# Free-fall seafloor instrument lander

**Who needs it**
- A coastal research group that builds it for its own experiments.
- It sinks with a drop weight, records pictures by daylight, currents and water data, and floats back when called. No diver or seabed cable is needed.

**Targets**
- Four landers a year.
- Depth rating 300 m, IP68, in sea water.
- Six months on the bottom, with one set of readings every four hours.
- At most 230 kg at launch, 2.0 m high and within a 1.0 m circle, camera included.
- Lifted by a ship's crane, whose motion can double the weight. On deck a foot may take 1 kN sideways.
- Stays put in a bottom current of 0.5 m/s.
- Returns on an acoustic call, with at least 250 N of net lift while it carries 5 kg (weight in water) of extra instruments.
- Camera set by hand between 50° below level and 30° above it.
- Can be found at the surface by day and by night. The crew can see without tools that the recovery aids are dry inside.
- What stays on the seabed is cheap and inert.

**Must carry (the group owns these)**
- Acoustic modem: Ø100 x 950 mm, two M6 threads 60 mm apart in its base.
- Current profiler: Ø104 x 189 mm on a Ø138 foot, looking up, three M6 points on a 60 mm radius.
- CTD logger: Ø57 x 333 mm, Ø63 at the sensor end, which points down in free water.
- The modem has its own battery; the other two run on a nominal 14.8 V.

**Cost**
- Aim: €15,000 a lander, without the three instruments above.

**Maker**
- A general workshop for marine instruments. It has welding, printing, machining, sheet work, routing and electronics in house, and regular suppliers for castings, mouldings, forgings, extrusions, composites, rubber and surface treatment.

## Design

## What the sea and the crane ask

At 300 m the pressure is 1,025 × 9.81 × 300 = 3.0 MPa. My first mass estimate is 183 kg. Summed piece by piece, with a heavy sinker and skinned foam, it comes to 205 kg, so I size the lift for that: 205 × 9.81 × 2 = 4.0 kN. The sinker weighs 96 kg with its chain, so whatever holds it must take 96 × 9.81 × 2 = 1.9 kN. In water the frame and instruments weigh about 490 N. With 250 N of lift and 50 N of extra payload, the float has to give 790 N.

## One foam drum or glass spheres

A 432 mm glass sphere lifts about 250 N, so I would need four. Side by side in a ring they measure 432 × (1 + √2) = 1,043 mm, which is over the 1.0 m circle. In two crossed layers they stand 432 × (1 + 1/√2) = 737 mm, 417 mm more than a 320 mm drum, which lifts the lug's top from 1,610 mm to over 2.0 m.

So the float is a drum, Ø700 x 320 over its skin, of subsea PVC foam at 250 kg/m³. Its 110 litres give 110 × (1.025 − 0.25) × 9.81 = 836 N. The foam crushes at 6.5 MPa, twice the pressure at depth. The long housings stand in wells through the drum. The camera lies in a hollow that slopes at 45°.

## A sinker heavy enough to hold

The float leaves about 350 N of lift. A 28 litre sinker of ordinary concrete at 2,300 kg/m³ weighs 28 × (2.3 − 1.025) × 9.81 = 350 N in water, so the lander would hover. With steel stampings in the mortar it reaches 3,400 kg/m³ and 650 N, which leaves about 300 N on the seabed. Cast iron would do too, but this piece is lost on every dive. It stands on three feet, and three pockets, 35 mm deep, locate the legs.

## Lifting past the foam

The float must not carry the crane's load. A 3 mm lower plate and a 6 mm deck hold it between them. Nine M10 rods run through steel sleeves bonded into the foam, so the nuts clamp steel.

Above the deck, four Ø12 bars rise and bend in to an apex disc with the lifting lug. They carry about 100 kg, which is 2.0 kN in a hard lift. At its knee each bar is pulled inward with about 0.6 kN, and rails 10 mm below the knees take that. The sinker and the release hang straight from the lug on an M10 rod: 2.0 kN over 58 mm² is 35 MPa.

Below the plate, three folded channels, 86 x 44 x 3 mm, leave a bay 600 mm high for the instruments. Threaded rods tie their feet to each other and to a centre ring.

A fully welded frame would lock the float in. This one comes apart with spanners.

## Letting go with three newton metres

A bought acoustic release would take about half the cost aim, so I build one round a stock gearmotor. A burn wire is cheaper still, but it can't be tried on deck and then used.

The chain's last link hangs on a bronze lever, 12 mm from its pin. The lever's tail rests on a cam 31 mm from the pin, so the cam carries 12/31 of the load. At 1.9 kN the tail's root sees less than 90 MPa. A quarter turn brings the cam's flat round, and the lever falls.

The load is parallel to the cam's axis, so the motor needs no brake. At 1,000 N in the chain I estimate 1.4 N m greased and 2.4 N m dry. On the seabed the chain has 500 N at most, and the motor is rated at 3 N m. At 18°/s it opens in five seconds.

Two U-cups seal the shaft. The outer one takes 3.0 MPa × 236 mm² = 710 N, which a support ring passes to a step in the cap. The inner one is a spare.

The hanging rod is a turnbuckle. Turned to 1.2 N m, it puts about 470 N in the chain, more than the 350 N of lift, so the legs stay seated.

## Dry rooms at 3 MPa

Each housing that I build is a tube with plug caps and twin radial O-rings of 2.5 mm cord, squeezed by a fifth.

- **Release:** hard-anodised 6061, because it carries the sinker. It has its own zinc anode and is insulated from the stainless frame.
- **Battery housing:** acetal, Ø125, which needs no anode. At its seal seat the hoop stress is 17 MPa.
- **Camera:** 6061 with an 18 mm acrylic window over a 62 mm opening, at 11 MPa.
- **Beacons:** clear acrylic tubes, so that water inside shows. Their heads are acetal, which lets the satellite signal through.

## Aiming the camera

A band holds the camera in a folded cradle between two cheeks on the deck. Its 4 kg hang about 0.1 m from the pivot, which is 8 N m in a hard lift. Two M8 bolts on bronze washers hold that with about 3.4 kN each. A motor would need another seal for something set once per dive.

## Making four a year

Only the sinker, lost on every dive, repays a mould. Most frame pieces are laser-cut and folded 316 sheet, bent bar or sawn section. Caps and tubes are turned from stock. The carriers for boards and batteries have bosses and wire ways all over, so they are printed in PA12. The float is routed 1.2 mm under size and then skinned. Rods, nuts, seals, shackles, connectors and battery packs are standard.

## Power and cables

Two packs give 35 Ah at 14.8 V, or 518 Wh. Six months at four-hour intervals is about 1,100 readings. At 8 W for two minutes each they use about 290 Wh. The release and both beacons have their own packs, so a flat main battery can't keep the lander down or hide it.

Four cables leave the camera: two to the battery housing, one to the strobe and one to the modem. The CTD's cable passes through a duct in the float.

## Putting it together

The housings are closed and tested on the bench. Float and deck go onto the lower plate and are drawn together by the long rods. The release slides in from below, the battery housing and modem from above. Then come legs, ring, profiler, beacon shelf and camera. Last, the frame is lowered into the sinker's pockets, the hook is swung through the link, the cam is shut by a deck lead, and the turnbuckle is tightened.

## Check against the brief

- **Volume:** met; the tooling is a form for the sinker and some drilling jigs.
- **300 m, IP68:** to be tested. The clear beacon tubes see 26 MPa in their seal seats. Six months of creep, and buckling, must first be worked out for the acetal and acrylic tubes.
- **Mass:** met by estimate, 205 kg of the 230 kg allowed.
- **Size:** met. 1,750 mm of 2.0 m to the whip's tip; 890 mm of 1.0 m across with the camera at its furthest reach.
- **Crane lift:** to be tested by a proof lift. The centre rod sees 35 MPa and the hook's tail under 90 MPa; deck and welds aren't worked out, and must be before that lift.
- **1 kN at a foot:** to be tested. The foot plate is 5 mm thick. One of 3 mm would reach about 170 MPa if its welds held its ends rigid, and more if they gave, against a yield of 205 MPa; 5 mm keeps it to 2 × 170 × (3/5)² = 122 MPa even if its ends are free to turn. Each leg hangs on one bolt a side, and how the 3 mm lower plate takes the knock isn't worked out. The leg's bolts and the lower plate have to be worked out before the test.
- **Current:** estimated to hold to 0.55 m/s, against 0.5; drag and tipping need a proper sum, then a test.
- **Net lift with 5 kg extra:** about 300 N by estimate, against 250 N; to be weighed in water. What the foam loses in six months at depth has to come off.
- **Return on call:** to be tested. There is one hook and one motor, with no second way to let go. That stays open: do you want a burn wire as a back-up?
- **Six months:** to be tested. The readings leave about 225 Wh, or 51 mW for the boards between them. Cold and self-discharge have yet to be taken off. Whether the frame's 1.3 kg zinc anode lasts isn't shown; its current has to be estimated.
- **Camera angle:** met at both ends, 50° below level, 19 mm clear of the float, and 30° above, 6 mm clear of the bracket. Close to 55° below, the camera's front touches the float's hollow.
- **Instruments and 14.8 V:** met for room and supply: each is drawn at full size, and the packs give 14.8 V. Whether the cage's bars disturb the profiler's beams is to be drawn from its beam angles, then tested; a rail passes 60 mm from its axis.
- **Finding it:** position by radio and a strobe, each on its own battery; range to be tested. Seeing that they are dry: met. A closed grey sleeve would hide the lowest 46 mm of the 96 mm inside the radio beacon, where water would gather. So the sleeve has three windows, 40 mm wide, down to the lower cap's nose, 5 + 12 + 22 = 39 mm above the shelf; whether it still steadies the beacon has to be tested.
- **Left behind:** concrete, steel and chain. Cheap: not costed. Inert: not quite, as the steel rusts. Is that inert enough for you? Magnetite ore could replace both the stampings and the sand at some extra cost, but the chain would still rust.
- **Cost:** not costed; all parts and work, the sinker too, are to be priced against €15,000 before release. The home-built release, sheet frame, standard rods and poured sinker serve it.

Two more weaknesses stay open. The lander rises leaning, as its housings are not balanced about the axis; the lean has to be calculated and trimmed with foam or ballast. And it has no lamp, so deep or night pictures are dark: do you need those?

design.py (build123d, millimetres) builds the pieces and their assembly, and ends with product, the parts list, where each made piece names the folder of its shop programs. Its other words: bodies: what moves as one, the first standing still; joins: how the copies of a body hold; joints: a tree, each at 0 in the pose drawn; after: joints that move first; holds_by: the pair that keeps a setting, or hand, or load; lifts_off: kept on by its weight, or free to be pulled out; flexible: thin and springy; stops: copies that meet at the end of a range; cables: drawn only; order: each copy with the way it comes from, and how far; show: about six seconds of the product at work; comes_out: pulls right out; slack: loose by nature, but captive; in_place: wound, tied or threaded where it sits; yearly: how many are made in a year; spec: the ratings, loads, sizes and flows of such a product; turn: leaves its place by turning; drives: what moves each axis; tools: tool points with their payload. Part 1 of 4:

FILE: design.py
"""Free-fall seafloor instrument lander: lifting cage, drum float, three-legged bay and concrete drop weight."""
import math

from build123d import *


# ---------------------------------------------------------------- sizes
sheet, bend_r = 3, 4  # stainless sheet and its inside bend radius
edge_break = 0.4  # on cut edges that a hand meets: small pieces are tumbled, and the lower plate, deck and legs chamfered
thirds = (0, 120, 240)  # the legs; the first one faces -Y
clear = {3: 3.4, 4: 4.5, 5: 5.5, 6: 6.6, 8: 9, 10: 11}  # clearance holes, ISO 273 medium
pitch = {3: 0.5, 4: 0.7, 5: 0.8, 6: 1, 8: 1.25, 10: 1.5, 14: 2, 16: 1.5, 72: 1.5}
tap_drill = {3: 2.5, 4: 3.3, 5: 4.2, 6: 5, 8: 6.8, 10: 8.5, 16: 14.5}
hexagon = {4: 7, 5: 8, 6: 10, 8: 13, 10: 16}  # across flats
nut_h = {4: 3.2, 5: 4.7, 6: 5.2, 8: 6.8, 10: 8.4}
bush_washer_t, washer_t, shelf_washer_t = 1, 1.6, 2  # ISO 7089: M5, M6 and M8, M10
bolt_hole, pivot_hole = 10.5, 8.5  # close holes for M10 and M8
lid_thread, m4_thread, edge_thread, guard_thread, fork_thread, shelf_thread = 8, 11, 12, 17, 15, 16  # depths of blind threads
stud_flange, stud_flange_t, bush_stud_l, deck_stud_l = 1.5, 1, 30, 16  # ISO 13918 weld studs; the flange is so much wider than the thread
stud_hole = {5: 7, 6: 8}  # takes a stud's flange and its weld

# Drop weight and chain (DIN 766, 8 mm)
weight_h, lobe_r, lobe_w, waist_r, foot_taper_h, foot_taper = 170, 395, 180, 410, 70, 10
arch = [(0, 0), (288, 0), (276, 40), (215, 60), (0, 60)]  # the room between its three feet
pocket_depth, pocket_play, pocket_draft = 35, 5, 5
chain_d, chain_pitch, chain_inside, chain_links = 8, 24, 11, 20
drop_link_l, drop_link_w = 60, 22

# Legs and bracing
leg_r, leg_w, leg_depth = 350, 86, 44
leg_z, plate_z = weight_h - pocket_depth, 771
leg_l = plate_z - leg_z
leg_hole, leg_pitch, leg_rows, leg_column, leg_top_hole = 10, 43.5, 12, 23, 36
window_size, window_z = 44, 190
arm_l, arm_depth, arm_start = 160, 50, 8
shim_d, leg_play = 24, 0.5  # play a side between arm and leg; each bolt takes none to two shims, as the folds come out
arm_w = leg_w - 2 * (sheet + leg_play)
foot_flat, foot_wing, foot_angle, foot_h, foot_z, foot_t = 30, 38, 30, 54, 174, 5  # thicker than the leg, as a knock on deck bends it
foot_y = leg_depth + ((leg_w - foot_flat) / 2 * math.sin(math.radians(foot_angle)) + foot_t) / math.cos(math.radians(foot_angle))
tie_z, tie_l, spoke_z, spoke_l, spoke_r = 191, 510, 202, 170, 133
ring_z, ring_od, ring_id, ring_hole, ring_holes = 181, 260, 170, 9, 24
block_l, block_h, block_w, block_r = 60, 40, 45, 92
hanger_r, hanger_l, hanger_z = 108, 940, 175
anode_rows, anode_l, anode_w, anode_h, strap_l, strap_w = (2, 8), 180, 48, 30, 305, 28

# Float, deck and the rods through them
float_d, float_h, float_edge = 700, 320, 2  # over its skin
skin = 1.2  # the core is cut so much under size, for 1 mm of glass-epoxy, filler and paint
core_d, core_h = float_d - 2 * skin, float_h - 2 * skin
float_z = plate_z + sheet
deck_z = float_z + float_h
deck_t = 6  # the cage's posts lift the lander by the deck's arms
deck_top = deck_z + deck_t
scallop_r, scallop_slope, scallop_z = 84, 45, 1020  # its axis leaves the rim at scallop_z
station_x, station_half = 222, 65  # main housing on +X, modem on -X, each between its rods
rod_l, shelf_rod_z, long_rod_z, modem_rod_z = 880, 358, 378, 233
sleeve_d, sleeve_wall, sleeve_hole = 16, 2, 16.4  # bonded into the bare core
duct_at, duct_d, core_duct_d = (-125, 25), 24, 27
well_play, plate_play = 6, 2  # on diameter, round a housing in the float and in the plates
deck_hub_r, deck_arm_r, deck_arm_w, deck_side, deck_side_w, deck_back = 150, 285, 70, 325, 190, 285
bush_od, bush_id, bush_h, bush_stud_r = 132, 105, 20, 60
key_l, keyway_l, keyway_w, keyway_depth = 16, 30, 6.4, 3  # a screw in the lower bush lets the release slide but not turn
shelf_z, modem_shelf_z, shelf_w, shelf_screw = 520, 270, 88, 30
saddle_l, saddle_w, saddle_t = 160, 40, 4

# Cage and lifting gear
bar_d, post_half, knee_z, knee_r, rail_z = 12, 152, 1408, 18, 1398
rail_l = 2 * post_half - bar_d - 0.4
brace_out, brace_z, brace_r = 30, 1168, 18
apex_d, apex_t, apex_z = 110, 8, 1540
lug_w, lug_t, lug_pin_h, lug_hole, lug_thread = 40, 20, 42, 17, 24
lift_z = apex_z + apex_t + lug_pin_h
dee_bar, dee_gap, dee_straight, dee_eye, dee_droop = 16, 26, 78, 34, 31.8
bow_bar, bow_r, bow_neck, bow_half, bow_eye, bow_eye_t, bow_pin, bow_lean, bow_swing = 12, 29, 27, 23, 25, 13, 14, 14, 20
clevis_size, clevis_h, clevis_slot, clevis_roof, clevis_z, clevis_bolt_h = 40, 62, 23, 12, 1214, 16
clevis_bolt_l, clevis_bolt_shank = 65, 39  # ISO 4014: the release hangs on its plain shank
centre_rod_l, centre_rod_in_lug, centre_flats, centre_flat_l = 310, 17, 8, 20
whip_d, whip_z, whip_l, tie_heights = 6, 1180, 570, (1190, 1288, 1383)
leg_tie_heights, rod_tie_z, bundle_at, bundle_way, bundle_r, tie_r = (703, 415), 485, (46, -111, 1226), (0.7, 0.6, -0.4), 5.3, 11.2

# Plug caps: twin radial O-rings of 2.5 mm cord
plug_l, plug_play, seat_l, cord, cap_edge = 22, 0.2, 24, 2.5, 0.5  # hard anodising takes half of the play
groove_w, groove_depth, grooves = 3.4, 2, (9.5, 15)
port, port_thread = 10, 22  # M10 connector ports
stem_l, stem_cord, stem_groove_w, stem_groove_h = 20, 1.5, 2, 1.15  # a fitting's threaded stem and the O-ring round it
cap_screws, jack_screws = range(0, 360, 60), (30, 210)

# Acoustic release
# Hull, pillars, guard and eye are of one alloy, hard anodised. Bare threads and seats bond them through their screws to the release's own anode;
# bushes and a pad part them from the frame, the fork and the cam.
release_d, release_bore, release_screw_r = 104, 88, 48
release_z, release_base_lip, release_l, release_head_lip = 668, 20, 444, 16
release_floor = release_z + release_base_lip + plug_l
release_top = release_z + release_base_lip + release_l + release_head_lip
rim_groove_z, rim_groove_w, rim_groove_depth = 6, 2, 0.6  # round the head
rim_groove_lips = (rim_groove_z, rim_groove_z + rim_groove_w)
guard_r, guard_hub_d, guard_arm_w, guard_t, pillar_d, pillar_wall, pillar_l = 33, 42, 18, 10, 12, 2.5, 50
eye_w, eye_t, eye_hole, eye_bush_l, eye_flange_d, eye_flange_t = 28, 20, 12, 8, 18, 1  # polymer bushes part the release from the stainless frame
button_at, button_d, button_h, button_stud, button_flats = (11, 28), 24, 14, 10, 21  # the release's own anode
button_seat_d, button_seat_depth = 26, 0.5  # its bare spot face
cam_x, cam_foot_d, cam_foot_t, cam_stem_d, cam_flat, cam_shaft_d, cam_top = 28, 22, 7, 12, 5, 10, 24
cam_end_d, cam_cone_l = 8, 2.8  # the pinned end passes under the seals' lips, and a 20 degree cone opens them
cam_turn = 90  # shut to open; the hook is free from 70 to 110 degrees
# The gland, from the sea inward: bush, outer U-cup, support ring on a step, inner U-cup. The step takes the outer cup's 710 N, so the inner one stays a spare.
outer_gland_d, inner_gland_d, outer_cup_h, inner_cup_h, cup_play, cup_lip = 20, 16, 5, 4, 0.5, 0.4
shaft_bush_h, support_t, support_bore, support_play = 10, 3, 10.3, 0.1
gland_lead_in, gland_lead_angle = 1, 30  # at the mouth of each of the two bores
gland_step = shaft_bush_h + outer_cup_h + cup_play + support_t
gland_depth = gland_step + inner_cup_h + cup_play
outer_flange_d, bush_flange_t, cam_float = 26, 2, 0.2  # the sea pushes the unloaded shaft onto this flange, not onto the motor
outer_bush_d, outer_bush_bore, outer_bush_lead = outer_gland_d + 0.08, cam_shaft_d + 0.25, 1  # pressed into the anodised gland and swollen by the sea, it still leaves the shaft 0.1 of play
inner_flange_d, inner_flange_seat = 22, 26  # the inner bush's flange parts the thrust bearing from the cap
inner_bush_depth = bush_flange_t + shaft_bush_h + 0.5
hook_x, hook_z, hook_t, hook_r, hook_tail, hook_belly, hook_heel, hook_pin = -12, 634, 8, 7, 33, 23, 12, 8
hook_tab_l, hook_tab_w, hook_lead_in = 28, 6, 2
hook_bore, hook_shoulder, hook_thread = 8.1, 25, 11  # it runs free on a shoulder screw in sea water
link_seat_r, link_seat_depth = 6, 1.2  # keeps the link on the axis; its 37 degree flank lets go as the hook falls
fork_l, fork_w, fork_base_w, fork_base_t, fork_slot, fork_nose, fork_screw, pad_t = 15, 24, 62, 8, 9, 10, 23, 1
fork_hole, fork_bush_d, fork_bush_bore, fork_flange_d, fork_flange_t = 8.2, 8, 6.2, 14, 1.5  # glass-epoxy bushes part the fork from its screws
thrust_d, thrust_h = 24, 9  # 51100
coupling_d, coupling_h, coupling_pin_h, coupling_screw_h, cross_pin, magnet_hole, magnet_depth = 20, 26, 8.5, 21.5, 3, 4.1, 2.2
coupling_relief = 3.5  # clears the shaft's cone
# A Hall switch trips 18 degrees before the magnet faces it, so each stands 10 degrees past its end: it trips 8 short, and the board runs on for 0.45 s.
magnet_angle, hall_past = 225, 10
hall_angles = {"shut": magnet_angle + hall_past, "open": magnet_angle - cam_turn - hall_past}
motor_d, motor_l, motor_shaft_d, motor_shaft_l, motor_screw_r, motor_pilot = 28, 78, cam_end_d, 18, 11, 14
release_rod_r, release_pack_d, release_pack_l, release_rod_l = 36.5, 64, 200, 375
insulator_d = 9  # soft sleeves on the M5 rods keep their threads off a pack, and give way to one that is 1 mm oversize
inline_at, inline_size, inline_foot, inline_screw = (0, -18), (22, 12, 14), 2, 15  # the socket of the head's leads

# Carriers and boards inside the housings
carrier_deck, carrier_h, carrier_t, column_d, column_angles, web_x, boss_h = 40, 150, 4, 11, (60, 180, 300), 2, 5
board_size, beacon_board_size, board_t, board_hole, board_edge, board_z = (60, 96), (46, 76), 1.6, 3.2, 4, 95
end_disc_t, wire_hole, rod_depth, rod_thread = 5, 8, 10, 12
release_plugs = {"battery": (-12, 39), "head": (8, 39), "motor": (-14, -39), "open": (0, -39), "shut": (13, -39)}
timer_plugs = {"pack 1": (-8, 39), "pack 2": (10, 39), "switch": (-13, -40), "camera": (0, -40), "ctd": (13, -40), "control": (-10, -31), "profiler": (12, -31)}
beacon_plugs = {"pack": (-8, 33), "gnss": (8, 24), "strobe": (9, -25), "antenna": (19, -17), "socket": (-6, -33), "pressure": (9, -33)}

# Main housing
main_d, main_bore, main_screw_r, main_base_lip, main_l, main_head_lip = 125, 100, 56, 42, 516, 14
main_z = shelf_z + sheet + saddle_t
main_port_r, main_base_grip, main_head_grip = 34, 18, 8  # grip: what lies under a sunk screw's head
main_base_turn, main_flat, main_flat_z, main_flat_h = -30, 59.5, 8, 20  # two flats, to twist and pull the base by
main_ports = {"vent": 10, "profiler": 70, "control": 130, "camera": 190, "switch": 250, "ctd": 310}
main_rod_r, main_rod_turn, main_pack_d, main_pack_l, pack_pad_t, main_rod_l = 40.5, -20, 72, 145, 2, 465

# Camera; its own z runs from the window to the rear cap, its y toward the cradle
camera_tilt, pivot_y, pivot_z, pivot_along, pivot_behind = 35, -186, 1147, 242, 35
camera_d, camera_bore, camera_screw_r, camera_l, camera_cap_lip = 104, 88, 48, 244, 10
bezel_d, bezel_h, bezel_opening, flange_lip, flange_opening = 106, 22, 80, 12, 62
bezel_grip, bezel_edge = 18, 0.5
window_d, window_t, face_seal_d, face_groove_w = 86, 18, 70, 3.6  # 11 MPa in the window at 300 m
window_seat_r = window_d / 2 + 0.2
camera_back = bezel_h + flange_lip + camera_l + camera_cap_lip
camera_port_r, camera_ports = 27, {"vent": 215, "beacon": 287, "power": 359, "modem": 71, "control": 143}
liner_t, liner_l, liner_z, liner_squeeze = 2, 64, 213, 0.3
bracket_w, pivot_play = 151, 1  # a bronze washer fills the play on each side, 0.5 to 1.5 thick as the folds come out
cradle_w, cradle_depth, cradle_h, cradle_z = bracket_w - 2 * (sheet + pivot_play), 59, 38, 238
band_x, band_z, band_w, band_t = 36, 233, 9, 0.8
cheek_front, cheek_back, cheek_top, cheek_ridge = -204, -125, 1162, -174
bracket_studs, notch_y, notch_r = [(-45, -142), (45, -142)], -250, 60
sled_d, sled_front, sled_spine_y, sled_screw_r, sled_screws = 85, 100, 10, 37, (90, 210, 330)
module_pattern, computer_pattern, computer_z, converter_pattern, serial_pattern, serial_z = 30, (49, 58), 165, 40, 42, 122
tape_t, tape_w, camera_tape_z = 0.4, 21, 62

# Beacons
beacon_shelf_z, beacon_shelf_t, beacon_shelf_l, beacon_shelf_w, edge_screw_x = 1205, 12, 160, 186, 73
radio_at, strobe_at = (210, -42), (210, 50)
beacon_d, beacon_bore, beacon_l, beacon_base_lip, beacon_head_lip, beacon_lid_t = 82, 72, 140, 12, 7, 6
beacon_screw_r, head_port, lid_screw_r = 25, 16, 32
peg_r, peg_l, peg_proud, peg_seat = 42.5, 25, 2.5, 3  # four studs through the shelf clock the sleeve and hold the skirt's flange
head_seal_d, head_groove_w, gland_flange_d = 19, 2.1, 28  # a closed face groove round the head's port, under the flange of gland or strobe
switch_at, switch_ear_w, switch_slot = (120, 30), 36, 10.5  # the radio beacon's switch and charging socket stands free on an ear of the shelf
lead_d, lead_tail = 5, 12  # its lead
angle_turn, angle_w, angle_h, angle_reach, angle_bolt_r = -30, 20, 25, 71, 59  # the angle under the rear beacon's hose clamp
beacon_port_r, beacon_ports, beacon_port_hole, fitting_hole = 16, {"pressure": 60, "socket": 180, "vent": 300}, 26, 22
beacon_pins, beacon_pin_z, beacon_pin_hole, beacon_pin_thread = (60, 180, 300), 5, 4.2, 7
relief, relief_l, pry_y, pry_h = 0.8, 7.3, 37.5, 2  # the O-rings pass the pin holes untouched; pry slots under the caps' lips
cup_d, cup_h, cup_floor, cup_flange_d, skirt_d, skirt_h, skirt_wall = 92, 85, 5, 95, 72, 30, 4
cup_window_w, cup_window_h, cup_window_r = 40, 36, 5  # a closed rim stays above them
tray_d, tray_t, tray_h, tray_screw_y, tray_board_z, cell_pack = 68, 3, 88, 28, 48, (19, 37, 68)
tray_hub_r, tray_hub_h, cell_z = 24, 9, 10
# The GNSS patch faces up, over board, cells and coil and beside the whip, 6 mm under a head of plastic
gnss_x, gnss_z, gnss_size, patch_size, patch_h, gnss_holes = 14, 82, 32, 15.5, 6.3, [(-13, -10), (-13, 10)]

# Bought instruments and their clamps
modem_d, modem_l, modem_head_d, modem_head_h, modem_guard_h, modem_port_z = 100, 900, 72, 40, 47, 1152
profiler_at, profiler_d, profiler_h, profiler_head_h, profiler_stud_r, profiler_port_z = (0, 212), 100, 143, 46, 60, 24
profiler_foot_t = 6
modem_port, profiler_port, spot_d, spot_depth = -35, 255, 21, 1.5  # the way their sockets point, and the flat seats under these
ctd_at, ctd_d, ctd_z, ctd_l, ctd_cap_h, ctd_head_h = (26, 141), 57, 420, 158, 45, 130
clamp_z, clamp_h, clamp_t, clamp_gap, clamp_rod_hole, collar_z, collar_h = 427, 28, 11, 2, 10.1, 510, 24
socket_flange, socket_h, lock_h, plug_h, elbow_h = 6, 22, 30, 56, 44

UP, DOWN = (Align.CENTER, Align.CENTER, Align.MIN), (Align.CENTER, Align.CENTER, Align.MAX)
CUT = Mode.SUBTRACT
FLIP = Rot(180, 0, 0)


# ---------------------------------------------------------------- shared places and features
def polar(r, angle, about=(0, 0)):
    return (about[0] + r * math.cos(math.radians(angle)), about[1] + r * math.sin(math.radians(angle)))


def circle_of(r, angles, about=(0, 0)):
    return [polar(r, a, about) for a in angles]


def grid(w, h):
    return [(sx * w / 2, sy * h / 2) for sx in (-1, 1) for sy in (-1, 1)]


def on(z, points):
    return [(x, y, z) for x, y in points]


def facing(origin, way):
    """A place whose z points along way."""
    return Location(Plane(origin=origin, z_dir=way))


def radial(r, angle, z):
    """A place on a cylinder, its z pointing outward."""
    return Rot(0, 0, angle) * Pos(r, 0, z) * Rot(0, 90, 0)


hanger_rods = circle_of(hanger_r, [a - 90 for a in thirds])
shelf_rods = [(station_x + x, y) for x, y in grid(2 * station_half, 2 * station_half)]
modem_rods = [(-station_x + station_half, -station_half), (-station_x - station_half, station_half)]
float_rods = hanger_rods + shelf_rods + modem_rods
wells = [((0, 0), release_d), ((station_x, 0), main_d), ((-station_x, 0), modem_d)]
core_wells, core_scallop_r = [(at, d + well_play + 2 * skin) for at, d in wells], scallop_r + skin
bush_studs = circle_of(bush_stud_r, [a + 90 for a in thirds])
profiler_studs = circle_of(profiler_stud_r, [a + 90 for a in thirds])
profiler_deck_studs = [(profiler_at[0] + x, profiler_at[1] + y) for x, y in profiler_studs]
guard_screws = circle_of(guard_r, range(0, 360, 90))
release_vent, release_socket = circle_of(guard_r, (135, 45))
fork_screws = [(hook_x, -fork_screw), (hook_x, fork_screw)]
shelf_screws = [(-shelf_screw, 0), (shelf_screw, 0)]
beacon_screws = circle_of(beacon_screw_r, thirds)
fitting_holes = circle_of(beacon_port_r, beacon_ports.values())
lid_screws, pegs = circle_of(lid_screw_r, (15, 195)), circle_of(peg_r, range(-75, 285, 90))
edge_screws = [facing((station_x + x, -beacon_shelf_w / 2, beacon_shelf_t / 2), (0, -1, 0)) for x in (-edge_screw_x, edge_screw_x)]
tray_screws = [(0, -tray_screw_y), (0, tray_screw_y)]
motor_screws = circle_of(motor_screw_r, range(45, 360, 90), (cam_x, 0))
shelf_span = 2 * math.hypot(station_half, station_half)
ctd_reach = math.dist(hanger_rods[2], ctd_at)
clamp_screws = (15, ctd_reach - ctd_d / 2 - 17)
post_r = math.hypot(post_half, post_half)
strut_end = (apex_d / 2, apex_z + apex_t / 2)
strut_angle = math.degrees(math.atan2(post_r - strut_end[0], strut_end[1] - knee_z))
strut_l = math.hypot(post_r - strut_end[0], strut_end[1] - knee_z) - 2.4
fork_h = release_z - pad_t - hook_z + fork_nose
cam_foot_z = hook_z - cam_foot_t


def side_holes(count):
    """Heights of the holes in a leg's flanges, from its foot."""
    return [leg_l - leg_top_hole - k * leg_pitch for k in range(count)]


def half_section(points):
    """A closed outline of (radius, z) points, to revolve about Z."""
    with BuildSketch(Plane.XZ) as s:
        Polygon(*points, align=None)
    return s.sketch


def channel(width, depth):
    """A folded U of sheet: the web's outside on y = 0, the flanges toward +Y."""
    with BuildSketch() as outer:
        Rectangle(width, depth, align=(Align.CENTER, Align.MIN))
        fillet(outer.vertices().group_by(Axis.Y)[0], bend_r + sheet)
    with BuildSketch() as s:
        add(outer.sketch)
        with Locations((0, sheet)):
            RectangleRounded(width - 2 * sheet, 2 * depth, bend_r, align=(Align.CENTER, Align.MIN), mode=CUT)
    return s.sketch


def tapped(d, depth):
    """A blind thread down from each place, with three pitches of core hole under it."""
    Cylinder(d / 2, depth, align=DOWN, mode=CUT)
    Cylinder(tap_drill[d] / 2, depth + 3 * pitch[d], align=DOWN, mode=CUT)


def port_hole(through):
    """A connector's thread down from each place, and the wire way behind it."""
    Cylinder(port / 2, port_thread, align=DOWN, mode=CUT)
    Cylinder(tap_drill[port] / 2, through, align=DOWN, mode=CUT)


def screw_seat(d, through, sunk):
    """A counterbored hole for a socket cap screw, down from each place."""
    Cylinder(clear[d] / 2, through, align=DOWN, mode=CUT)
    Cylinder(counterbore(d) / 2, sunk, align=DOWN, mode=CUT)


def jack_threads(d, radius, lip):
    """Two screws in these threads bear on the tube's end and push a cap out of its seals"""
    with Locations(on(lip, circle_of(radius, jack_screws))):
        Cylinder(d / 2, lip, align=DOWN, mode=CUT)


def counterbore(d):
    return {4: 7.5, 5: 9}[d]


def plug_outline(od, bore, lip):
    """A plug cap from its nose to its outer face, without the grooves; z = 0 bears on the tube."""
    r = (bore - plug_play) / 2
    return [(r - 0.7, -plug_l), (r, -plug_l + 2), (r, 0), (od / 2 - cap_edge, 0), (od / 2, cap_edge), (od / 2, lip - cap_edge), (od / 2 - cap_edge, lip)]


def plug_cap(od, bore, lip):
    """The half section of a plug cap with its two O-ring grooves."""
    with BuildSketch(Plane.XZ) as s:
        Polygon((0, -plug_l), *plug_outline(od, bore, lip), (0, lip), align=None)
        with Locations([(bore / 2 - groove_depth, -z) for z in grooves]):
            Rectangle(groove_depth, groove_w, align=(Align.MIN, Align.MAX), mode=CUT)
    return s.sketch


def seat_outline(bore, relieved=False):
    """A tube's H7 seal seat from its mouth inward, as (radius, depth): relief under any cross holes, 20 degree lead-in, seat, ramp to the stock bore."""
    r = bore / 2
    mouth = [(r + relief + 0.4, 0), (r + relief, 0.4), (r + relief, relief_l), (r, grooves[0])] if relieved else [(r + 0.7, 0), (r, 2)]
    return [*mouth, (r, seat_l), (r - 1, seat_l + 2)]


def housing_tube(od, bore, length, relieved=False):
    seat = seat_outline(bore, relieved)
    return half_section([(od / 2, 0), (od / 2, length), *[(r, length - z) for r, z in seat], *seat[::-1]])


def bent_bar(d, points, radius):
    """The section and the path of a round bar bent in the XZ plane."""
    with BuildLine(Plane.XZ) as path:
        FilletPolyline(*points, radius=radius)
    with BuildSketch(Plane(origin=path.line @ 0, z_dir=path.line % 0)) as section:
        Circle(d / 2)
    return section.sketch, path.line


# ---------------------------------------------------------------- drop weight
def oval_link(inside_l, inside_w, wire):
    """A chain link in the XZ plane, its inside centred on the origin."""
    with BuildSketch(Plane.XZ) as line:
        SlotOverall(inside_l + chain_d, inside_w + chain_d, rotation=90)
    path = line.sketch.face().outer_wire()
    with BuildPart() as p:
        with BuildSketch(Plane(origin=path @ 0, z_dir=path % 0)):
            Circle(wire / 2)
        sweep(path=path)
    return p.part


drop_link_top = hook_z + hook_r - link_seat_depth + drop_link_w / 2 - math.sqrt((drop_link_w / 2) ** 2 - (hook_t / 2) ** 2)
link_places = [Pos(0, 0, drop_link_top - drop_link_l + 0.2 - (k + 0.5) * chain_pitch) * Rot(0, 0, 90 * k) for k in range(chain_links)]
anchor_place = Pos(0, 0, drop_link_top - drop_link_l - chain_links * chain_pitch + chain_d / 2 + 0.4) * Rot(0, 90, 0)


def make_chain():
    link = oval_link(chain_pitch - 0.4, chain_inside, chain_d)
    with BuildPart() as p:
        with Locations(link_places):
            add(link)
    return p.part


def make_drop_link():
    return oval_link(drop_link_l, drop_link_w, chain_d)


def make_anchor_bar(d=chain_d):
    with BuildPart() as p:
        Cylinder(d / 2, 280)
    return p.part


def make_weight():
    """28 litres of heavy concrete, 3,400 kg/m3: 22 of 1:2 mortar and 6 of steel stampings."""
    cast_in = [place * oval_link(chain_pitch - 0.4, chain_inside, chain_d + 0.2) for place in link_places if place.position.Z < weight_h + chain_pitch]
    cast_in.append(anchor_place * make_anchor_bar(chain_d + 0.2))
    with BuildPart() as p:
        with BuildSketch(Plane.XY.offset(foot_taper_h)) as plan:
            with PolarLocations(0, 3, start_angle=-90):
                Rectangle(lobe_r, lobe_w, align=(Align.MIN, Align.CENTER))
            fillet([v for v in plan.vertices() if math.hypot(v.X, v.Y) > lobe_r], 14)
            fillet([v for v in plan.vertices() if math.hypot(v.X, v.Y) < lobe_w], waist_r)
        extrude(amount=weight_h - foot_taper_h)
        fillet(p.edges().group_by(Axis.Z)[-1], 6)
        extrude(plan.sketch, -foot_taper_h, taper=foot_taper)
        revolve(half_section(arch), Axis.Z, mode=CUT)
        with BuildSketch(Plane.XY.offset(leg_z)):
            with PolarLocations(leg_r - leg_depth / 2, 3, start_angle=-90):
                RectangleRounded(leg_depth + 2 * pocket_play, leg_w + 2 * pocket_play, 2)
        extrude(amount=pocket_depth + 1, taper=-pocket_draft, mode=CUT)
        for steel in cast_in:
            add(steel, mode=CUT)
    return p.part


# ---------------------------------------------------------------- frame
def make_leg():
    with BuildPart() as p:
        extrude(channel(leg_w, leg_depth), leg_l)
        with BuildSketch(Plane.XZ):
            with Locations([(0, z) for z in side_holes(leg_rows)]):
                Circle(leg_hole / 2)
            with Locations([(x, z - leg_pitch / 2) for z in side_holes(leg_rows) for x in (-leg_column, leg_column)]):
                Circle(leg_hole / 2)
            with Locations((0, window_z - leg_z)):  # the tie rods and the spanner go in here
                RectangleRounded(window_size, window_size, 1.5)
        extrude(amount=-sheet, mode=CUT)
        with BuildSketch(Plane.YZ):
            with Locations([(leg_depth / 2, z) for z in side_holes(leg_rows + 2)]):
                Circle(leg_hole / 2)
        extrude(amount=leg_w, both=True, mode=CUT)
    return p.part


def make_leg_arm():
    """A channel welded under the lower plate; its outer end lies between a leg's flanges."""
    with BuildPart() as p:
        extrude(channel(arm_w, arm_depth), arm_l)
        with BuildSketch(Plane.YZ):
            with Locations([(leg_top_hole, leg_depth / 2 - arm_start + k * leg_pitch) for k in range(4)]):
                Circle(leg_hole / 2)
        extrude(amount=leg_w, both=True, mode=CUT)
    return p.part


def wing(side, along, behind=0):
    """A point of the foot plate's wing: along it from the bend, behind its outer face."""
    x, y = polar(behind, -90 - foot_angle, polar(along, -foot_angle, (foot_flat / 2, 0)))
    return (side * x, y)


def make_foot_plate():
    """Closes a leg's foot; each wing stands square to a tie rod."""
    inner = foot_flat / 2 - foot_t * math.tan(math.radians(foot_angle / 2))
    with BuildPart() as p:
        with BuildSketch() as s:
            Polygon(wing(1, foot_wing), wing(1, 0), wing(-1, 0), wing(-1, foot_wing), wing(-1, foot_wing, foot_t), (-inner, -foot_t), (inner, -foot_t), wing(1, foot_wing, foot_t), align=None)
            fillet(s.vertices().group_by(Axis.Y)[-1], bend_r + foot_t)
            fillet([v for v in s.vertices() if abs(v.Y + foot_t) < 1e-6], bend_r)
        extrude(amount=foot_h)
        with Locations(facing((0, 0, spoke_z - foot_z), (0, 1, 0))):
            Cylinder(clear[10] / 2, 3 * foot_t, mode=CUT)
        with Locations([facing((*wing(side, foot_wing / 2), tie_z - foot_z), (*polar(1, 90 - side * foot_angle), 0)) for side in (-1, 1)]):
            Cylinder(clear[8] / 2, 3 * foot_t, mode=CUT)
    return p.part


def make_ring():
    with BuildPart() as p:
        with BuildSketch():
            Circle(ring_od / 2)
            Circle(ring_id / 2, mode=CUT)
            with PolarLocations(hanger_r, ring_holes):
                Circle(ring_hole / 2, mode=CUT)
            with Locations(hanger_rods):
                Circle(clear[10] / 2, mode=CUT)
        extrude(amount=sheet)
    return p.part


def make_end_block():
    """A length of box section; x points outward from the chain."""
    with BuildPart() as p:
        with BuildSketch(Plane.XZ):
            RectangleRounded(block_l, block_h, sheet + 1)
            RectangleRounded(block_l - 2 * sheet, block_h - 2 * sheet, 1, mode=CUT)
        extrude(amount=block_w / 2, both=True)
        with Locations((hanger_r - block_r - block_l / 2, 0, 0)):
            Cylinder(clear[10] / 2, block_h, mode=CUT)
        with Locations(facing((block_l / 2, 0, spoke_z - ring_z - sheet - block_h / 2), (1, 0, 0))):
            Cylinder(clear[10] / 2, 2 * sheet, align=DOWN, mode=CUT)
    return p.part


def plate_openings():
    """The holes that the lower plate and the deck share."""
    with BuildSketch() as s:
        for at, d in wells:
            with Locations(at):
                Circle((d + plate_play) / 2)
        with Locations(float_rods):
            Circle(clear[10] / 2)
        with Locations(duct_at):
            Circle(duct_d / 2)
    return s.sketch


def make_lower_plate():
    with BuildPart() as p:
        Cylinder(float_d / 2, sheet, align=UP)
        extrude(plate_openings(), sheet, mode=CUT)
    return p.part


def make_deck():
    with BuildPart() as p:
        with BuildSketch() as s:
            Circle(deck_hub_r)
            for angle in (45, 135):
                SlotOverall(2 * deck_arm_r, deck_arm_w, rotation=angle)
            RectangleRounded(2 * deck_side, deck_side_w, 35)
            with Locations((0, (deck_back + cheek_front) / 2)):
                RectangleRounded(bracket_w + 2 * sheet, deck_back - cheek_front, 8)
            with Locations((0, notch_y)):
                Circle(notch_r, mode=CUT)
            fillet([v for v in s.vertices() if deck_hub_r - 20 < math.hypot(v.X, v.Y) < deck_hub_r + 30], 6)
        extrude(amount=deck_t)
        extrude(plate_openings(), deck_t, mode=CUT)
    return p.part


scallop_plane = Plane(origin=(0, -float_d / 2, scallop_z - float_z - skin), x_dir=(1, 0, 0), z_dir=(0, *polar(1, scallop_slope)))


def make_float():
    """The core: closed-cell subsea PVC foam, 250 kg/m3, which crushes at 6.5 MPa (3 MPa at the rated 300 m). The sleeves are bonded in, and the skin is then laid up
    and faired flush with their ends: 110 litres in all. Like a coat, the skin is left out here and has its room on every face"""
    with BuildPart() as p:
        Cylinder(core_d / 2, core_h, align=UP)
        chamfer(p.edges().filter_by(GeomType.CIRCLE), float_edge)
        with BuildSketch():
            for at, d in core_wells:
                with Locations(at):
                    Circle(d / 2)
            with Locations(float_rods):
                Circle(sleeve_hole / 2)
            with Locations(duct_at):
                Circle(core_duct_d / 2)
        extrude(amount=core_h, mode=CUT)
        with BuildSketch(scallop_plane):
            Circle(core_scallop_r)
            Rectangle(2 * core_scallop_r, 2 * core_scallop_r, align=(Align.CENTER, Align.MAX))
        extrude(amount=core_h, both=True, mode=CUT)
    return p.part


def plain_tube(od, bore, length):
    with BuildPart() as p:
        with BuildSketch():
            Circle(od / 2)
            Circle(bore / 2, mode=CUT)
        extrude(amount=length)
    return p.part


def make_rod_sleeve():
    """Takes the nuts' pull between the plates, so that the foam isn't crushed"""
    return plain_tube(sleeve_d, sleeve_d - 2 * sleeve_wall, float_h)


key_hole = radial(bush_od / 2, 180, bush_h / 2)


def make_guide_bush():
    with BuildPart() as p:
        Cylinder(bush_od / 2, bush_h, align=UP)
        Hole(bush_id / 2)
        chamfer(p.edges().filter_by(GeomType.CIRCLE).group_by(Axis.Z)[-1], 1)
        with Locations(bush_studs):
            Hole(stud_hole[5] / 2)
        with Locations(key_hole):
            Cylinder(6 / 2, key_l, align=DOWN, mode=CUT)  # M6
    return p.part


def make_instrument_shelf():
    with BuildPart() as p:
        with BuildSketch():
            SlotCenterToCenter(shelf_span, shelf_w)
            with GridLocations(shelf_span, 0, 2, 1):
                Circle(clear[10] / 2, mode=CUT)
            with Locations(shelf_screws):
                Circle(clear[6] / 2, mode=CUT)
        extrude(amount=sheet)
    return p.part


def make_saddle():
    """Keeps the main housing off the steel shelf; each end has a slot for a strap."""
    with BuildPart() as p:
        with BuildSketch():
            RectangleRounded(saddle_l, saddle_w, 3)
            with GridLocations(saddle_l - 22, 0, 2, 1):
                RectangleRounded(12, saddle_w - 12, 2, mode=CUT)
            with Locations(shelf_screws):
                Circle(clear[6] / 2, mode=CUT)
        extrude(amount=saddle_t)
    return p.part


# ---------------------------------------------------------------- cage and hanger
def make_post():
    """Post and sloping strut in one bar; x points outward."""
    knee = (0, knee_z - deck_top)
    section, path = bent_bar(bar_d, [(0, 0), knee, polar(strut_l, 90 + strut_angle, knee)], knee_r)
    with BuildPart() as p:
        sweep(section, path)
    return p.part


def make_brace():
    section, path = bent_bar(bar_d, [(brace_out, 0), (brace_out, brace_z - deck_top), (bar_d / 2, brace_z - deck_top)], brace_r)
    with BuildPart() as p:
        sweep(section, path)
    return p.part


def make_rail():
    with BuildPart() as p:
        Cylinder(bar_d / 2, rail_l)
    return p.part


def make_apex_disc():
    return plain_tube(apex_d, clear[10], apex_t)


def make_apex_lug():
    """Welded all round to the disc; the centre rod hangs in its thread. It lies flat here: y up from the disc, z along the pin."""
    with BuildPart() as p:
        with BuildSketch():
            Rectangle(lug_w, lug_pin_h, align=(Align.CENTER, Align.MIN))
            with Locations((0, lug_pin_h)):
                Circle(lug_w / 2)
                Circle(lug_hole / 2, mode=CUT)
        extrude(amount=lug_t / 2, both=True)
        with Locations(facing((0, 0, 0), (0, -1, 0))):
            tapped(10, lug_thread)
    return p.part


def make_clevis():
    with BuildPart() as p:
        Box(clevis_size, clevis_size, clevis_h, align=UP)
        Box(clevis_slot, clevis_size, clevis_h - clevis_roof, align=UP, mode=CUT)
        with Locations((0, 0, clevis_h)):
            Cylinder(10 / 2, clevis_roof, align=DOWN, mode=CUT)  # M10, left-hand
        with Locations(facing((0, 0, clevis_bolt_h), (1, 0, 0))):
            Cylinder(bolt_hole / 2, clevis_size, mode=CUT)
    return p.part


# ---------------------------------------------------------------- acoustic release
def screwed_tube(od, bore, length, screw, screw_r, turn=0):
    """A housing tube with a seal seat and six threads in each end; the lower six may be turned against the upper."""
    with BuildPart() as p:
        revolve(housing_tube(od, bore, length), Axis.Z)
        for end in (Pos(0, 0, length), Rot(0, 0, turn) * FLIP):
            with Locations([end * Pos(*at) for at in circle_of(screw_r, cap_screws)]):
                tapped(screw, 3 * screw)
    return p.part


keyway_plane = Plane(origin=(release_d / 2, 0, plate_z - bush_h / 2 - release_z - release_base_lip), x_dir=(0, 0, 1), z_dir=(1, 0, 0))


def make_release_tube():
    with BuildPart() as p:
        add(screwed_tube(release_d, release_bore, release_l, 4, release_screw_r))
        with BuildSketch(keyway_plane):
            SlotOverall(keyway_l, keyway_w)
        extrude(amount=-keyway_depth, mode=CUT)
    return p.part


def make_release_head():
    lip = release_head_lip
    with BuildPart() as p:
        revolve(plug_cap(release_d, release_bore, lip), Axis.Z)
        with BuildSketch(Plane.XY.offset(rim_groove_z)):
            Circle(release_d / 2 + 1)
            Circle(release_d / 2 - rim_groove_depth, mode=CUT)
        extrude(amount=rim_groove_w, mode=CUT)
        chamfer([e for e in p.edges().filter_by(GeomType.CIRCLE).filter_by_position(Axis.Z, *rim_groove_lips) if e.radius > (release_d - rim_groove_depth) / 2], edge_break)
        with Locations(on(lip, circle_of(release_screw_r, cap_screws))):
            Cylinder(clear[4] / 2, lip, align=DOWN, mode=CUT)
        jack_threads(4, release_screw_r, lip)
        with Locations(on(lip, [(0, 0), release_vent, release_socket])):
            port_hole(lip + plug_l)
        with Locations(on(lip, guard_screws)):
            tapped(6, guard_thread)
    return p.part


gland_flare = gland_lead_in * math.tan(math.radians(gland_lead_angle))
gland_mouths = [(outer_gland_d, 0), (inner_gland_d, gland_step)]


def make_release_base():
    lip = release_base_lip
    with BuildPart() as p:
        revolve(plug_cap(release_d, release_bore, lip), Axis.Z)
        with Locations(on(lip, circle_of(release_screw_r, cap_screws))):
            Cylinder(clear[4] / 2, lip, align=DOWN, mode=CUT)
        jack_threads(4, release_screw_r, lip)
        with Locations((cam_x, 0, lip)):  # the gland's two H7 bores
            Cylinder(outer_gland_d / 2, gland_step, align=DOWN, mode=CUT)
            Cylinder(inner_gland_d / 2, gland_depth, align=DOWN, mode=CUT)
            Cylinder(bolt_hole / 2, lip + plug_l, align=DOWN, mode=CUT)
        for d, depth in gland_mouths:
            with Locations((cam_x, 0, lip - depth)):
                Cone(d / 2, d / 2 + gland_flare, gland_lead_in, align=DOWN, mode=CUT)
        with Locations((cam_x, 0, -plug_l)):  # H7 seat of the inner bush, and the recess for its flange
            Cylinder(inner_gland_d / 2, inner_bush_depth, align=UP, mode=CUT)
            Cylinder(inner_flange_seat / 2, bush_flange_t, align=UP, mode=CUT)
        with Locations((*button_at, lip)):
            Cylinder(button_seat_d / 2, button_seat_depth, align=DOWN, mode=CUT)
        with Locations(on(lip, [*fork_screws, button_at])):
            tapped(6, fork_thread)
        with Locations([FLIP * Pos(*at, plug_l) for at in circle_of(release_rod_r, column_angles)]):
            tapped(5, rod_thread)
    return p.part


outer_bush_outline = [(outer_bush_d / 2 - 0.4, shaft_bush_h), (outer_bush_d / 2, shaft_bush_h - outer_bush_lead), (outer_bush_d / 2, 0), (outer_flange_d / 2, 0), (outer_flange_d / 2, -bush_flange_t)]


def make_outer_bush():
    """Guides the cam shaft and closes the outer cup's room."""
    with BuildPart() as p:
        revolve(half_section([(outer_bush_bore / 2, shaft_bush_h), *outer_bush_outline, (outer_bush_bore / 2, -bush_flange_t)]), Axis.Z)
    return p.part


def make_support_ring():
    """Lies on the gland's step, behind the outer cup's heel, and clears the shaft"""
    return plain_tube(outer_gland_d - support_play, support_bore, support_t)


def make_guard_pillar():
    """At 7 N m its screw presses it with 78 MPa, a third of its yield, and twelve times harder than the rated load pulls."""
    return plain_tube(pillar_d, pillar_d - 2 * pillar_wall, pillar_l)


def make_guard_plate():
    """Four narrow arms, so that sound from above reaches the transducer and fingers the switch plug."""
    with BuildPart() as p:
        with BuildSketch():
            Circle(guard_hub_d / 2)
            for angle in (0, 90):
                SlotCenterToCenter(2 * guard_r, guard_arm_w, rotation=angle)
        extrude(amount=guard_t)
        with Locations(guard_screws):
            Hole(clear[6] / 2)
    return p.part


guard_top = release_top + pillar_l + guard_t
eye_h = clevis_z + clevis_bolt_h - guard_top


def make_release_eye():
    """Welded upright on the guard plate. It lies flat here: y up, z along the bolt."""
    with BuildPart() as p:
        with BuildSketch():
            Rectangle(eye_w, eye_h, align=(Align.CENTER, Align.MIN))
            with Locations((0, eye_h)):
                Circle(eye_w / 2)
                Circle(eye_hole / 2, mode=CUT)
        extrude(amount=eye_t / 2, both=True)
    return p.part


def make_fork():
    """Carries the hook."""
    pin_h = fork_h - fork_nose
    with BuildPart() as p:
        Box(fork_l, fork_base_w, fork_base_t, align=UP)
        Box(fork_l, fork_w, fork_h, align=UP)
        with Locations((0, 0, pin_h - hook_heel)):
            Box(fork_l, fork_slot, fork_h, align=UP, mode=CUT)
        with Locations([(0, y) for _, y in fork_screws]):
            Hole(fork_hole / 2)
        with Locations(facing((0, 0, pin_h), (0, 1, 0))):
            Cylinder(hook_pin / 2, fork_w, mode=CUT)
    return p.part


def make_fork_pad():
    """Parts the stainless fork from the aluminium cap."""
    with BuildPart() as p:
        with BuildSketch():
            RectangleRounded(fork_l + 2, fork_base_w + 2, 1)
            with Locations([(0, y) for _, y in fork_screws]):
                Circle(fork_hole / 2, mode=CUT)
        extrude(amount=pad_t)
    return p.part


hook_underside, hook_fillet = [(hook_belly - 7, -hook_r), (hook_belly + 1, 0), (hook_tail, 0)], 3.5


def make_hook():
    """The lever that the drop link hangs on."""
    tab_root = (hook_tab_w - hook_heel, -hook_r)
    with BuildPart() as p:
        with BuildSketch() as s:
            Polygon((-hook_heel, -hook_tab_l), (tab_root[0], -hook_tab_l), tab_root, *hook_underside, (hook_tail, hook_r), (-5, hook_r), (-hook_heel, -2), align=None)
            fillet(s.vertices().group_by(Axis.Y)[-1], 3)
            fillet(s.vertices().group_by(Axis.Y)[0], 2)
            fillet([s.vertices().sort_by_distance(corner)[0] for corner in (tab_root, hook_underside[1])], hook_fillet)
            Circle(hook_bore / 2, mode=CUT)
            with Locations((-hook_x, hook_r - link_seat_depth + link_seat_r)):
                Circle(link_seat_r, mode=CUT)
        extrude(amount=hook_t / 2, both=True)
        # The shutting cam meets this edge first, and lifts a tail that hangs low
        chamfer([e for e in p.edges().group_by(Axis.Z)[0] if e.center().X > hook_underside[0][0] and e.center().Y < 1], hook_lead_in)
    return p.part


cam_shoulder = release_z - bush_flange_t - cam_float - cam_foot_z
cam_l = release_floor + cam_top - cam_foot_z
cam_pin_z = release_floor + thrust_h + coupling_pin_h - cam_foot_z
cam_journal_r, cam_end_r, cam_journal_top = (cam_shaft_d - 0.04) / 2, (cam_end_d - 0.03) / 2, release_floor + thrust_h - cam_foot_z
cam_outline = [(cam_end_r - 0.5, cam_l), (cam_end_r, cam_l - 1), (cam_end_r, cam_journal_top + cam_cone_l), (cam_journal_r, cam_journal_top),
               (cam_journal_r, cam_shoulder), (cam_stem_d / 2, cam_shoulder), (cam_stem_d / 2, cam_foot_t), (cam_foot_d / 2, cam_foot_t), (cam_foot_d / 2, 0)]


def make_cam_shaft():
    """The foot carries the hook's tail until a quarter turn brings the flat round to it"""
    with BuildPart() as p:
        revolve(half_section([(0, cam_l), *cam_outline, (0, 0)]), Axis.Z)
        with Locations((0, -cam_flat, 0)):
            Box(cam_foot_d, cam_foot_d, cam_foot_t + 0.5, align=(Align.CENTER, Align.MAX, Align.MIN), mode=CUT)
        with Locations(facing((0, 0, cam_pin_z), (0, 1, 0))):
            Cylinder(cross_pin / 2, cam_stem_d, mode=CUT)
    return p.part


def make_coupling():
    """Rests on the thrust bearing, pinned to the cam shaft and set-screwed to the motor"""
    with BuildPart() as p:
        Cylinder(coupling_d / 2, coupling_h, align=UP)
        chamfer(p.edges().filter_by(GeomType.CIRCLE), 0.5)
        Hole(motor_shaft_d / 2)  # one bore takes both shafts
        Cylinder(bolt_hole / 2, coupling_relief, align=UP, mode=CUT)
        with Locations(facing((0, 0, coupling_pin_h), (0, 1, 0))):
            Cylinder(cross_pin / 2, coupling_d, mode=CUT)
        with Locations(radial(coupling_d / 2, 0, coupling_screw_h)):
            Cylinder(5 / 2, coupling_d / 2, align=DOWN, mode=CUT)  # M5
        with Locations(radial(coupling_d / 2, magnet_angle, coupling_screw_h)):
            Cylinder(magnet_hole / 2, magnet_depth, align=DOWN, mode=CUT)
    return p.part


def board_holes(size):
    return grid(*[side - 2 * board_edge for side in size])


def board_bosses(size, face_x, z):
    """Four bosses on a web's -X face, with pilot holes for 2.9 mm tapping screws."""
    with Locations([facing((face_x - boss_h, y, z + dz), (-1, 0, 0)) for y, dz in board_holes(size)]):
        Cylinder(3.5, boss_h, align=DOWN)
        Cylinder(2.2 / 2, boss_h + carrier_t, align=DOWN, mode=CUT)


def carrier(bore, rod_r):
    """Two discs on three columns with a web for a board."""
    with BuildPart() as p:
        with Locations((0, 0, carrier_deck), (0, 0, carrier_h - carrier_t)):
            Cylinder(bore / 2 - 1.5, carrier_t, align=UP)
        with Locations(circle_of(rod_r, column_angles)):
            Cylinder(column_d / 2, carrier_h, align=UP)
            Hole(clear[5] / 2)
        with Locations((web_x, 0, carrier_deck)):
            Box(carrier_t, board_size[0], carrier_h - carrier_deck, align=(Align.MIN, Align.CENTER, Align.MIN))
        board_bosses(board_size, web_x, board_z)
        with BuildSketch():  # wire ways
            with Locations((-17, 0)):
                SlotOverall(44, 18, rotation=90)
            with Locations(polar(bore / 2 - 7, 240)):
                Circle(wire_hole / 2)
        extrude(amount=carrier_h, mode=CUT)
    return p.part


hall_r, hall_z, hall_d, hall_l = coupling_d / 2 + 2, thrust_h + coupling_screw_h, 4, 12
halls = {end: Pos(cam_x, 0) * radial(hall_r, a, hall_z) for end, a in hall_angles.items()}


def make_release_carrier():
    with BuildPart() as p:
        add(carrier(release_bore, release_rod_r))
        with Locations([Pos(cam_x, 0, hall_z - 5) * Rot(0, 0, a) * Pos(hall_r + hall_l / 2, 0) for a in hall_angles.values()]):  # the Hall switches' posts
            Box(8, 10, carrier_deck - hall_z + 5, align=UP)
        with Locations(*halls.values()):
            Cylinder(hall_d / 2 + 0.1, hall_l, align=UP, mode=CUT)
        with BuildSketch(Plane.XY.offset(carrier_deck)):
            with Locations((cam_x, 0)):
                Circle(motor_pilot / 2 + 0.15)
            with Locations(motor_screws):
                Circle(clear[3] / 2)
        extrude(amount=carrier_t, mode=CUT)
    return p.part


def end_disc(bore, rod_r):
    """Presses the battery onto the carrier"""
    with BuildPart() as p:
        with BuildSketch():
            Circle(bore / 2 - 1.5)
            with Locations(circle_of(rod_r, column_angles)):
                Circle(clear[5] / 2, mode=CUT)
            with Locations(polar(bore / 2 - 4, 240)):
                SlotOverall(2 * wire_hole + 4, wire_hole, rotation=240, mode=CUT)
        extrude(amount=end_disc_t)
    return p.part


inline_screws, inline_pilot = [(inline_at[0] + x, inline_at[1]) for x in (-inline_screw, inline_screw)], 1.7


def make_release_disc():
    with BuildPart() as p:
        add(end_disc(release_bore, release_rod_r))
        with Locations(inline_screws):
            Hole(inline_pilot / 2)
    return p.part


def bare_board(size):
    with BuildPart() as p:
        with BuildSketch():
            Rectangle(*size)
            with Locations(board_holes(size)):
                Circle(board_hole / 2, mode=CUT)
        extrude(amount=board_t)
    return p.part


def make_release_board():
    return bare_board(board_size)


def make_timer_board():
    return bare_board(board_size)


def make_beacon_board():
    return bare_board(beacon_board_size)


# ---------------------------------------------------------------- main housing
def make_main_tube():
    return screwed_tube(main_d, main_bore, main_l, 5, main_screw_r, main_base_turn)


main_base_screws = circle_of(shelf_screw, (main_base_turn - 45, main_base_turn + 135))

main_rods = circle_of(main_rod_r, [a + main_rod_turn for a in column_angles])


def make_main_head():
    lip = main_head_lip
    with BuildPart() as p:
        revolve(plug_cap(main_d, main_bore, lip), Axis.Z)
        with Locations(on(lip, circle_of(main_screw_r, cap_screws))):
            screw_seat(5, lip, lip - main_head_grip)
        jack_threads(5, main_screw_r, lip)
        with Locations(on(lip, circle_of(main_port_r, main_ports.values()))):
            port_hole(lip + plug_l)
        with Locations([Pos(*at, -plug_l) * FLIP for at in main_rods]):
            tapped(5, rod_thread)
    return p.part


def make_main_base():
    lip = main_base_lip
    with BuildPart() as p:
        revolve(plug_cap(main_d, main_bore, lip), Axis.Z)
        with Locations(on(lip, circle_of(main_screw_r, cap_screws))):
            screw_seat(5, lip, lip - main_base_grip)
        with Locations(on(lip, main_base_screws)):
            tapped(6, shelf_thread)
        with Locations([Rot(0, 0, a) * Pos(0, main_flat, main_flat_z) for a in (0, 180)]):
            Box(main_d, main_d, main_flat_h, align=(Align.CENTER, Align.MIN, Align.MIN), mode=CUT)
    return p.part


def make_main_carrier():
    return carrier(main_bore, main_rod_r)


def make_pack_pad():
    """Parts and cushions the two packs"""
    with BuildPart() as p:
        Cylinder(main_pack_d / 2 - 0.2, pack_pad_t, align=UP)
    return p.part


def make_main_disc():
    return end_disc(main_bore, main_rod_r)


# ---------------------------------------------------------------- camera
def make_camera_tube():
    return screwed_tube(camera_d, camera_bore, camera_l, 4, camera_screw_r)


def make_camera_cap():
    lip = camera_cap_lip
    with BuildPart() as p:
        revolve(plug_cap(camera_d, camera_bore, lip), Axis.Z)
        with Locations(on(lip, circle_of(camera_screw_r, cap_screws))):
            Cylinder(clear[4] / 2, lip, align=DOWN, mode=CUT)
        jack_threads(4, camera_screw_r, lip)
        with Locations(on(lip, circle_of(camera_port_r, camera_ports.values()))):
            port_hole(lip + plug_l)
        with Locations([Pos(*at, -plug_l) * FLIP for at in circle_of(sled_screw_r, sled_screws)]):
            tapped(4, m4_thread)
    return p.part


def make_window_flange():
    with BuildPart() as p:
        revolve(plug_cap(bezel_d, camera_bore, flange_lip), Axis.Z)
        Hole(flange_opening / 2)
        with BuildSketch(Plane.XY.offset(flange_lip)):  # face O-ring groove
            Circle(face_seal_d / 2 + face_groove_w)
            Circle(face_seal_d / 2, mode=CUT)
        extrude(amount=-groove_depth, mode=CUT)
        with Locations(circle_of(camera_screw_r, cap_screws)):
            Hole(clear[4] / 2)
    return p.part


def make_bezel():
    """Holds the window on its O-ring; z = 0 bears on the flange."""
    with BuildPart() as p:
        Cylinder(bezel_d / 2, bezel_h, align=UP)
        Hole(bezel_opening / 2)
        chamfer(p.edges().filter_by(GeomType.CIRCLE).group_by(Axis.Z)[-1], bezel_edge)
        Cylinder(window_seat_r, window_t, align=UP, mode=CUT)
        with Locations(on(bezel_h, circle_of(camera_screw_r, cap_screws))):
            screw_seat(4, bezel_h, bezel_h - bezel_grip)
    return p.part


def make_window():
    with BuildPart() as p:
        Cylinder(window_d / 2, window_t, align=UP)
        chamfer(p.edges().filter_by(GeomType.CIRCLE), 0.5)
    return p.part


sled_back = camera_back - camera_cap_lip - plug_l
computer_screws = [(x, sled_spine_y - boss_h, computer_z + z) for x, z in grid(*computer_pattern)]
converter_holes, serial_holes = [(0, side * converter_pattern / 2) for side in (-1, 1)], [(side * serial_pattern / 2, 0) for side in (-1, 1)]
back_screws = [(x, sled_spine_y + carrier_t + boss_h, z + dz) for z, holes in ((computer_z, converter_holes), (serial_z, serial_holes)) for x, dz in holes]


def make_camera_sled():
    """Foot ring on the rear cap, spine for the computer, bulkhead for the camera module"""
    with BuildPart() as p:
        with Locations((0, 0, sled_front), (0, 0, sled_back - carrier_t)):
            Cylinder(sled_d / 2, carrier_t, align=UP)
        with Locations((0, sled_spine_y, sled_front)):
            Box(78, carrier_t, sled_back - sled_front, align=(Align.CENTER, Align.MIN, Align.MIN))
        with Locations((0, 0, sled_back)):  # room for the wires behind the ports
            Cylinder(camera_port_r + 5, 40, align=DOWN, mode=CUT)
        with Locations(on(sled_back, circle_of(sled_screw_r, sled_screws))):
            Cylinder(clear[4] / 2, carrier_t, align=DOWN, mode=CUT)
        with BuildSketch(Plane.XY.offset(sled_front)):  # ways for the hexagon key and the ribbon
            with PolarLocations(sled_screw_r + 3, 3, start_angle=sled_screws[0]):
                SlotOverall(14, 8)
            with Locations((0, -6)):
                SlotOverall(22, 8)
        extrude(amount=carrier_t, mode=CUT)
        seats = [facing((x, y, sled_front - boss_h), (0, 0, -1)) for x, y in grid(module_pattern, module_pattern)]
        seats += [facing(at, (0, -1, 0)) for at in computer_screws] + [facing(at, (0, 1, 0)) for at in back_screws]
        with Locations(seats):
            Cylinder(2.8, boss_h, align=DOWN)
            Cylinder(1.7 / 2, boss_h + 2, align=DOWN, mode=CUT)
    return p.part


def make_liner():
    return plain_tube(camera_d + 2 * liner_t, camera_d, liner_l)


clamped_r = camera_d / 2 + liner_t - liner_squeeze
cradle_back = clamped_r + sheet


def make_cradle():
    with BuildPart() as p:
        extrude(channel(cradle_w, cradle_depth), cradle_h / 2, both=True)
        fillet(p.edges().filter_by(Axis.X).group_by(Axis.Y)[-1], 2)
        with BuildSketch(Plane.XZ):  # the band passes these
            with Locations([(side * (band_x + 2), band_z - cradle_z) for side in (-1, 1)]):
                Rectangle(4, band_w + 2)
        extrude(amount=-sheet, mode=CUT)
        with Locations(facing((0, cradle_back - pivot_behind, pivot_along - cradle_z), (1, 0, 0))):
            Cylinder(pivot_hole / 2, cradle_w, mode=CUT)
    return p.part


def make_camera_bracket():
    """Two triangular cheeks folded up from one base; x and y are the lander's."""
    top, toe = cheek_top - deck_top, bend_r + sheet + 1
    with BuildPart() as p:
        extrude(Plane.XZ.offset(-cheek_back) * channel(bracket_w, top), cheek_back - cheek_front)
        with BuildSketch(Plane.YZ) as cheek:
            Polygon((cheek_front, 0), (cheek_back, 0), (cheek_back, toe), (cheek_ridge, top), (cheek_front, top), align=None)
            fillet(cheek.vertices().group_by(Axis.Y)[-1], 10)
            with Locations((pivot_y, pivot_z - deck_top)):
                Circle(pivot_hole / 2, mode=CUT)
        extrude(amount=bracket_w, both=True, mode=Mode.INTERSECT)
        with BuildSketch():
            with Locations((0, notch_y)):
                Circle(notch_r)
            with Locations(bracket_studs):
                Circle(stud_hole[6] / 2)
        extrude(amount=sheet, mode=CUT)
    return p.part


# ---------------------------------------------------------------- beacons
def beacon_seat():
    """The opening for a beacon's three fittings, and the holes for its screws."""
    with BuildSketch() as s:
        Circle(beacon_port_hole / 2)
        with Locations(fitting_holes):
            Circle(fitting_hole / 2)
        with Locations(beacon_screws):
            Circle(clear[4] / 2)
    return s.sketch


shelf_pegs = [(radio_at[0] + x, radio_at[1] + y) for x, y in pegs]
angle_bolt_at = polar(angle_bolt_r, angle_turn, strobe_at)
shelf_inner_x, ear_root_r = station_x - beacon_shelf_l / 2, 9


def shelf_outline():
    """The shelf with the ear for the switch socket"""
    with BuildSketch() as s:
        with Locations((station_x, 0)):
            RectangleRounded(beacon_shelf_l, beacon_shelf_w, 4)
        with Locations((switch_at[0] - switch_ear_w / 2, switch_at[1])):
            RectangleRounded(2 * switch_ear_w, switch_ear_w, 6, align=(Align.MIN, Align.CENTER))
        fillet([v for v in s.vertices() if abs(v.X - shelf_inner_x) < 1e-6 and abs(v.Y - switch_at[1]) < switch_ear_w], ear_root_r)
    return s.sketch


def make_beacon_shelf():
    seat, outline = beacon_seat(), shelf_outline()
    with BuildPart() as p:
        with BuildSketch():
            add(outline)
            with Locations((switch_at[0] - switch_ear_w / 2, switch_at[1])):  # open, as the socket comes on its lead
                SlotCenterToCenter(switch_ear_w, switch_slot, mode=CUT)
            with Locations(shelf_rods):
                Circle(clear[10] / 2, mode=CUT)
            with Locations(radio_at, strobe_at):
                add(seat, mode=CUT)
            with Locations(shelf_pegs):
                Circle(4 / 2, mode=CUT)  # M4
            with Locations(angle_bolt_at):
                Circle(clear[8] / 2, mode=CUT)
        extrude(amount=beacon_shelf_t)
        with Locations(edge_screws):
            tapped(3, edge_thread)
    return p.part


cup_bore = beacon_d + 1
cup_window_z = cup_floor + beacon_base_lip + plug_l  # the lower cap's nose, where water would gather
cup_outline = [(cup_d / 2 - 0.5, cup_h), (cup_d / 2, cup_h - 0.5), (cup_d / 2, cup_floor), (cup_flange_d / 2, cup_floor), (cup_flange_d / 2, 0)]
cup_inside = [(cup_bore / 2 + 1, cup_h), (cup_bore / 2, cup_h - 1), (cup_bore / 2, cup_floor), (beacon_port_hole / 2, cup_floor), (beacon_port_hole / 2, 0)]
skirt_outline = [(skirt_d / 2 - 1, skirt_h), (skirt_d / 2, skirt_h - 1), (skirt_d / 2, skirt_wall), (cup_flange_d / 2, skirt_wall), (cup_flange_d / 2, 0)]
skirt_inside = [(skirt_d / 2 - skirt_wall, skirt_h), (skirt_d / 2 - skirt_wall, skirt_wall), (beacon_port_hole / 2, skirt_wall), (beacon_port_hole / 2, 0)]


def make_beacon_sleeve():
    with BuildPart() as p:
        revolve(half_section(cup_outline + cup_inside[::-1]), Axis.Z)
        extrude(beacon_seat(), cup_floor, mode=CUT)
        with Locations(pegs):
            Cylinder(clear[4] / 2, peg_seat, align=UP, mode=CUT)
        for plane, both in ((Plane.XZ, False), (Plane.YZ, True)):  # windows on three sides; the strobe beacon stands on the fourth, +Y
            with BuildSketch(plane):
                with Locations((0, cup_window_z + cup_window_h / 2)):
                    RectangleRounded(cup_window_w, cup_window_h, cup_window_r)
            extrude(amount=cup_d, both=both, mode=CUT)
    return p.part


skirt_pegs = [(x, -y) for x, y in pegs]


def make_beacon_skirt():
    """Shields the radio beacon's fittings; it hangs upside down under the shelf."""
    with BuildPart() as p:
        revolve(half_section(skirt_outline + skirt_inside[::-1]), Axis.Z)
        extrude(beacon_seat(), skirt_wall, mode=CUT)
        with Locations(skirt_pegs):
            Hole(clear[4] / 2)
    return p.part
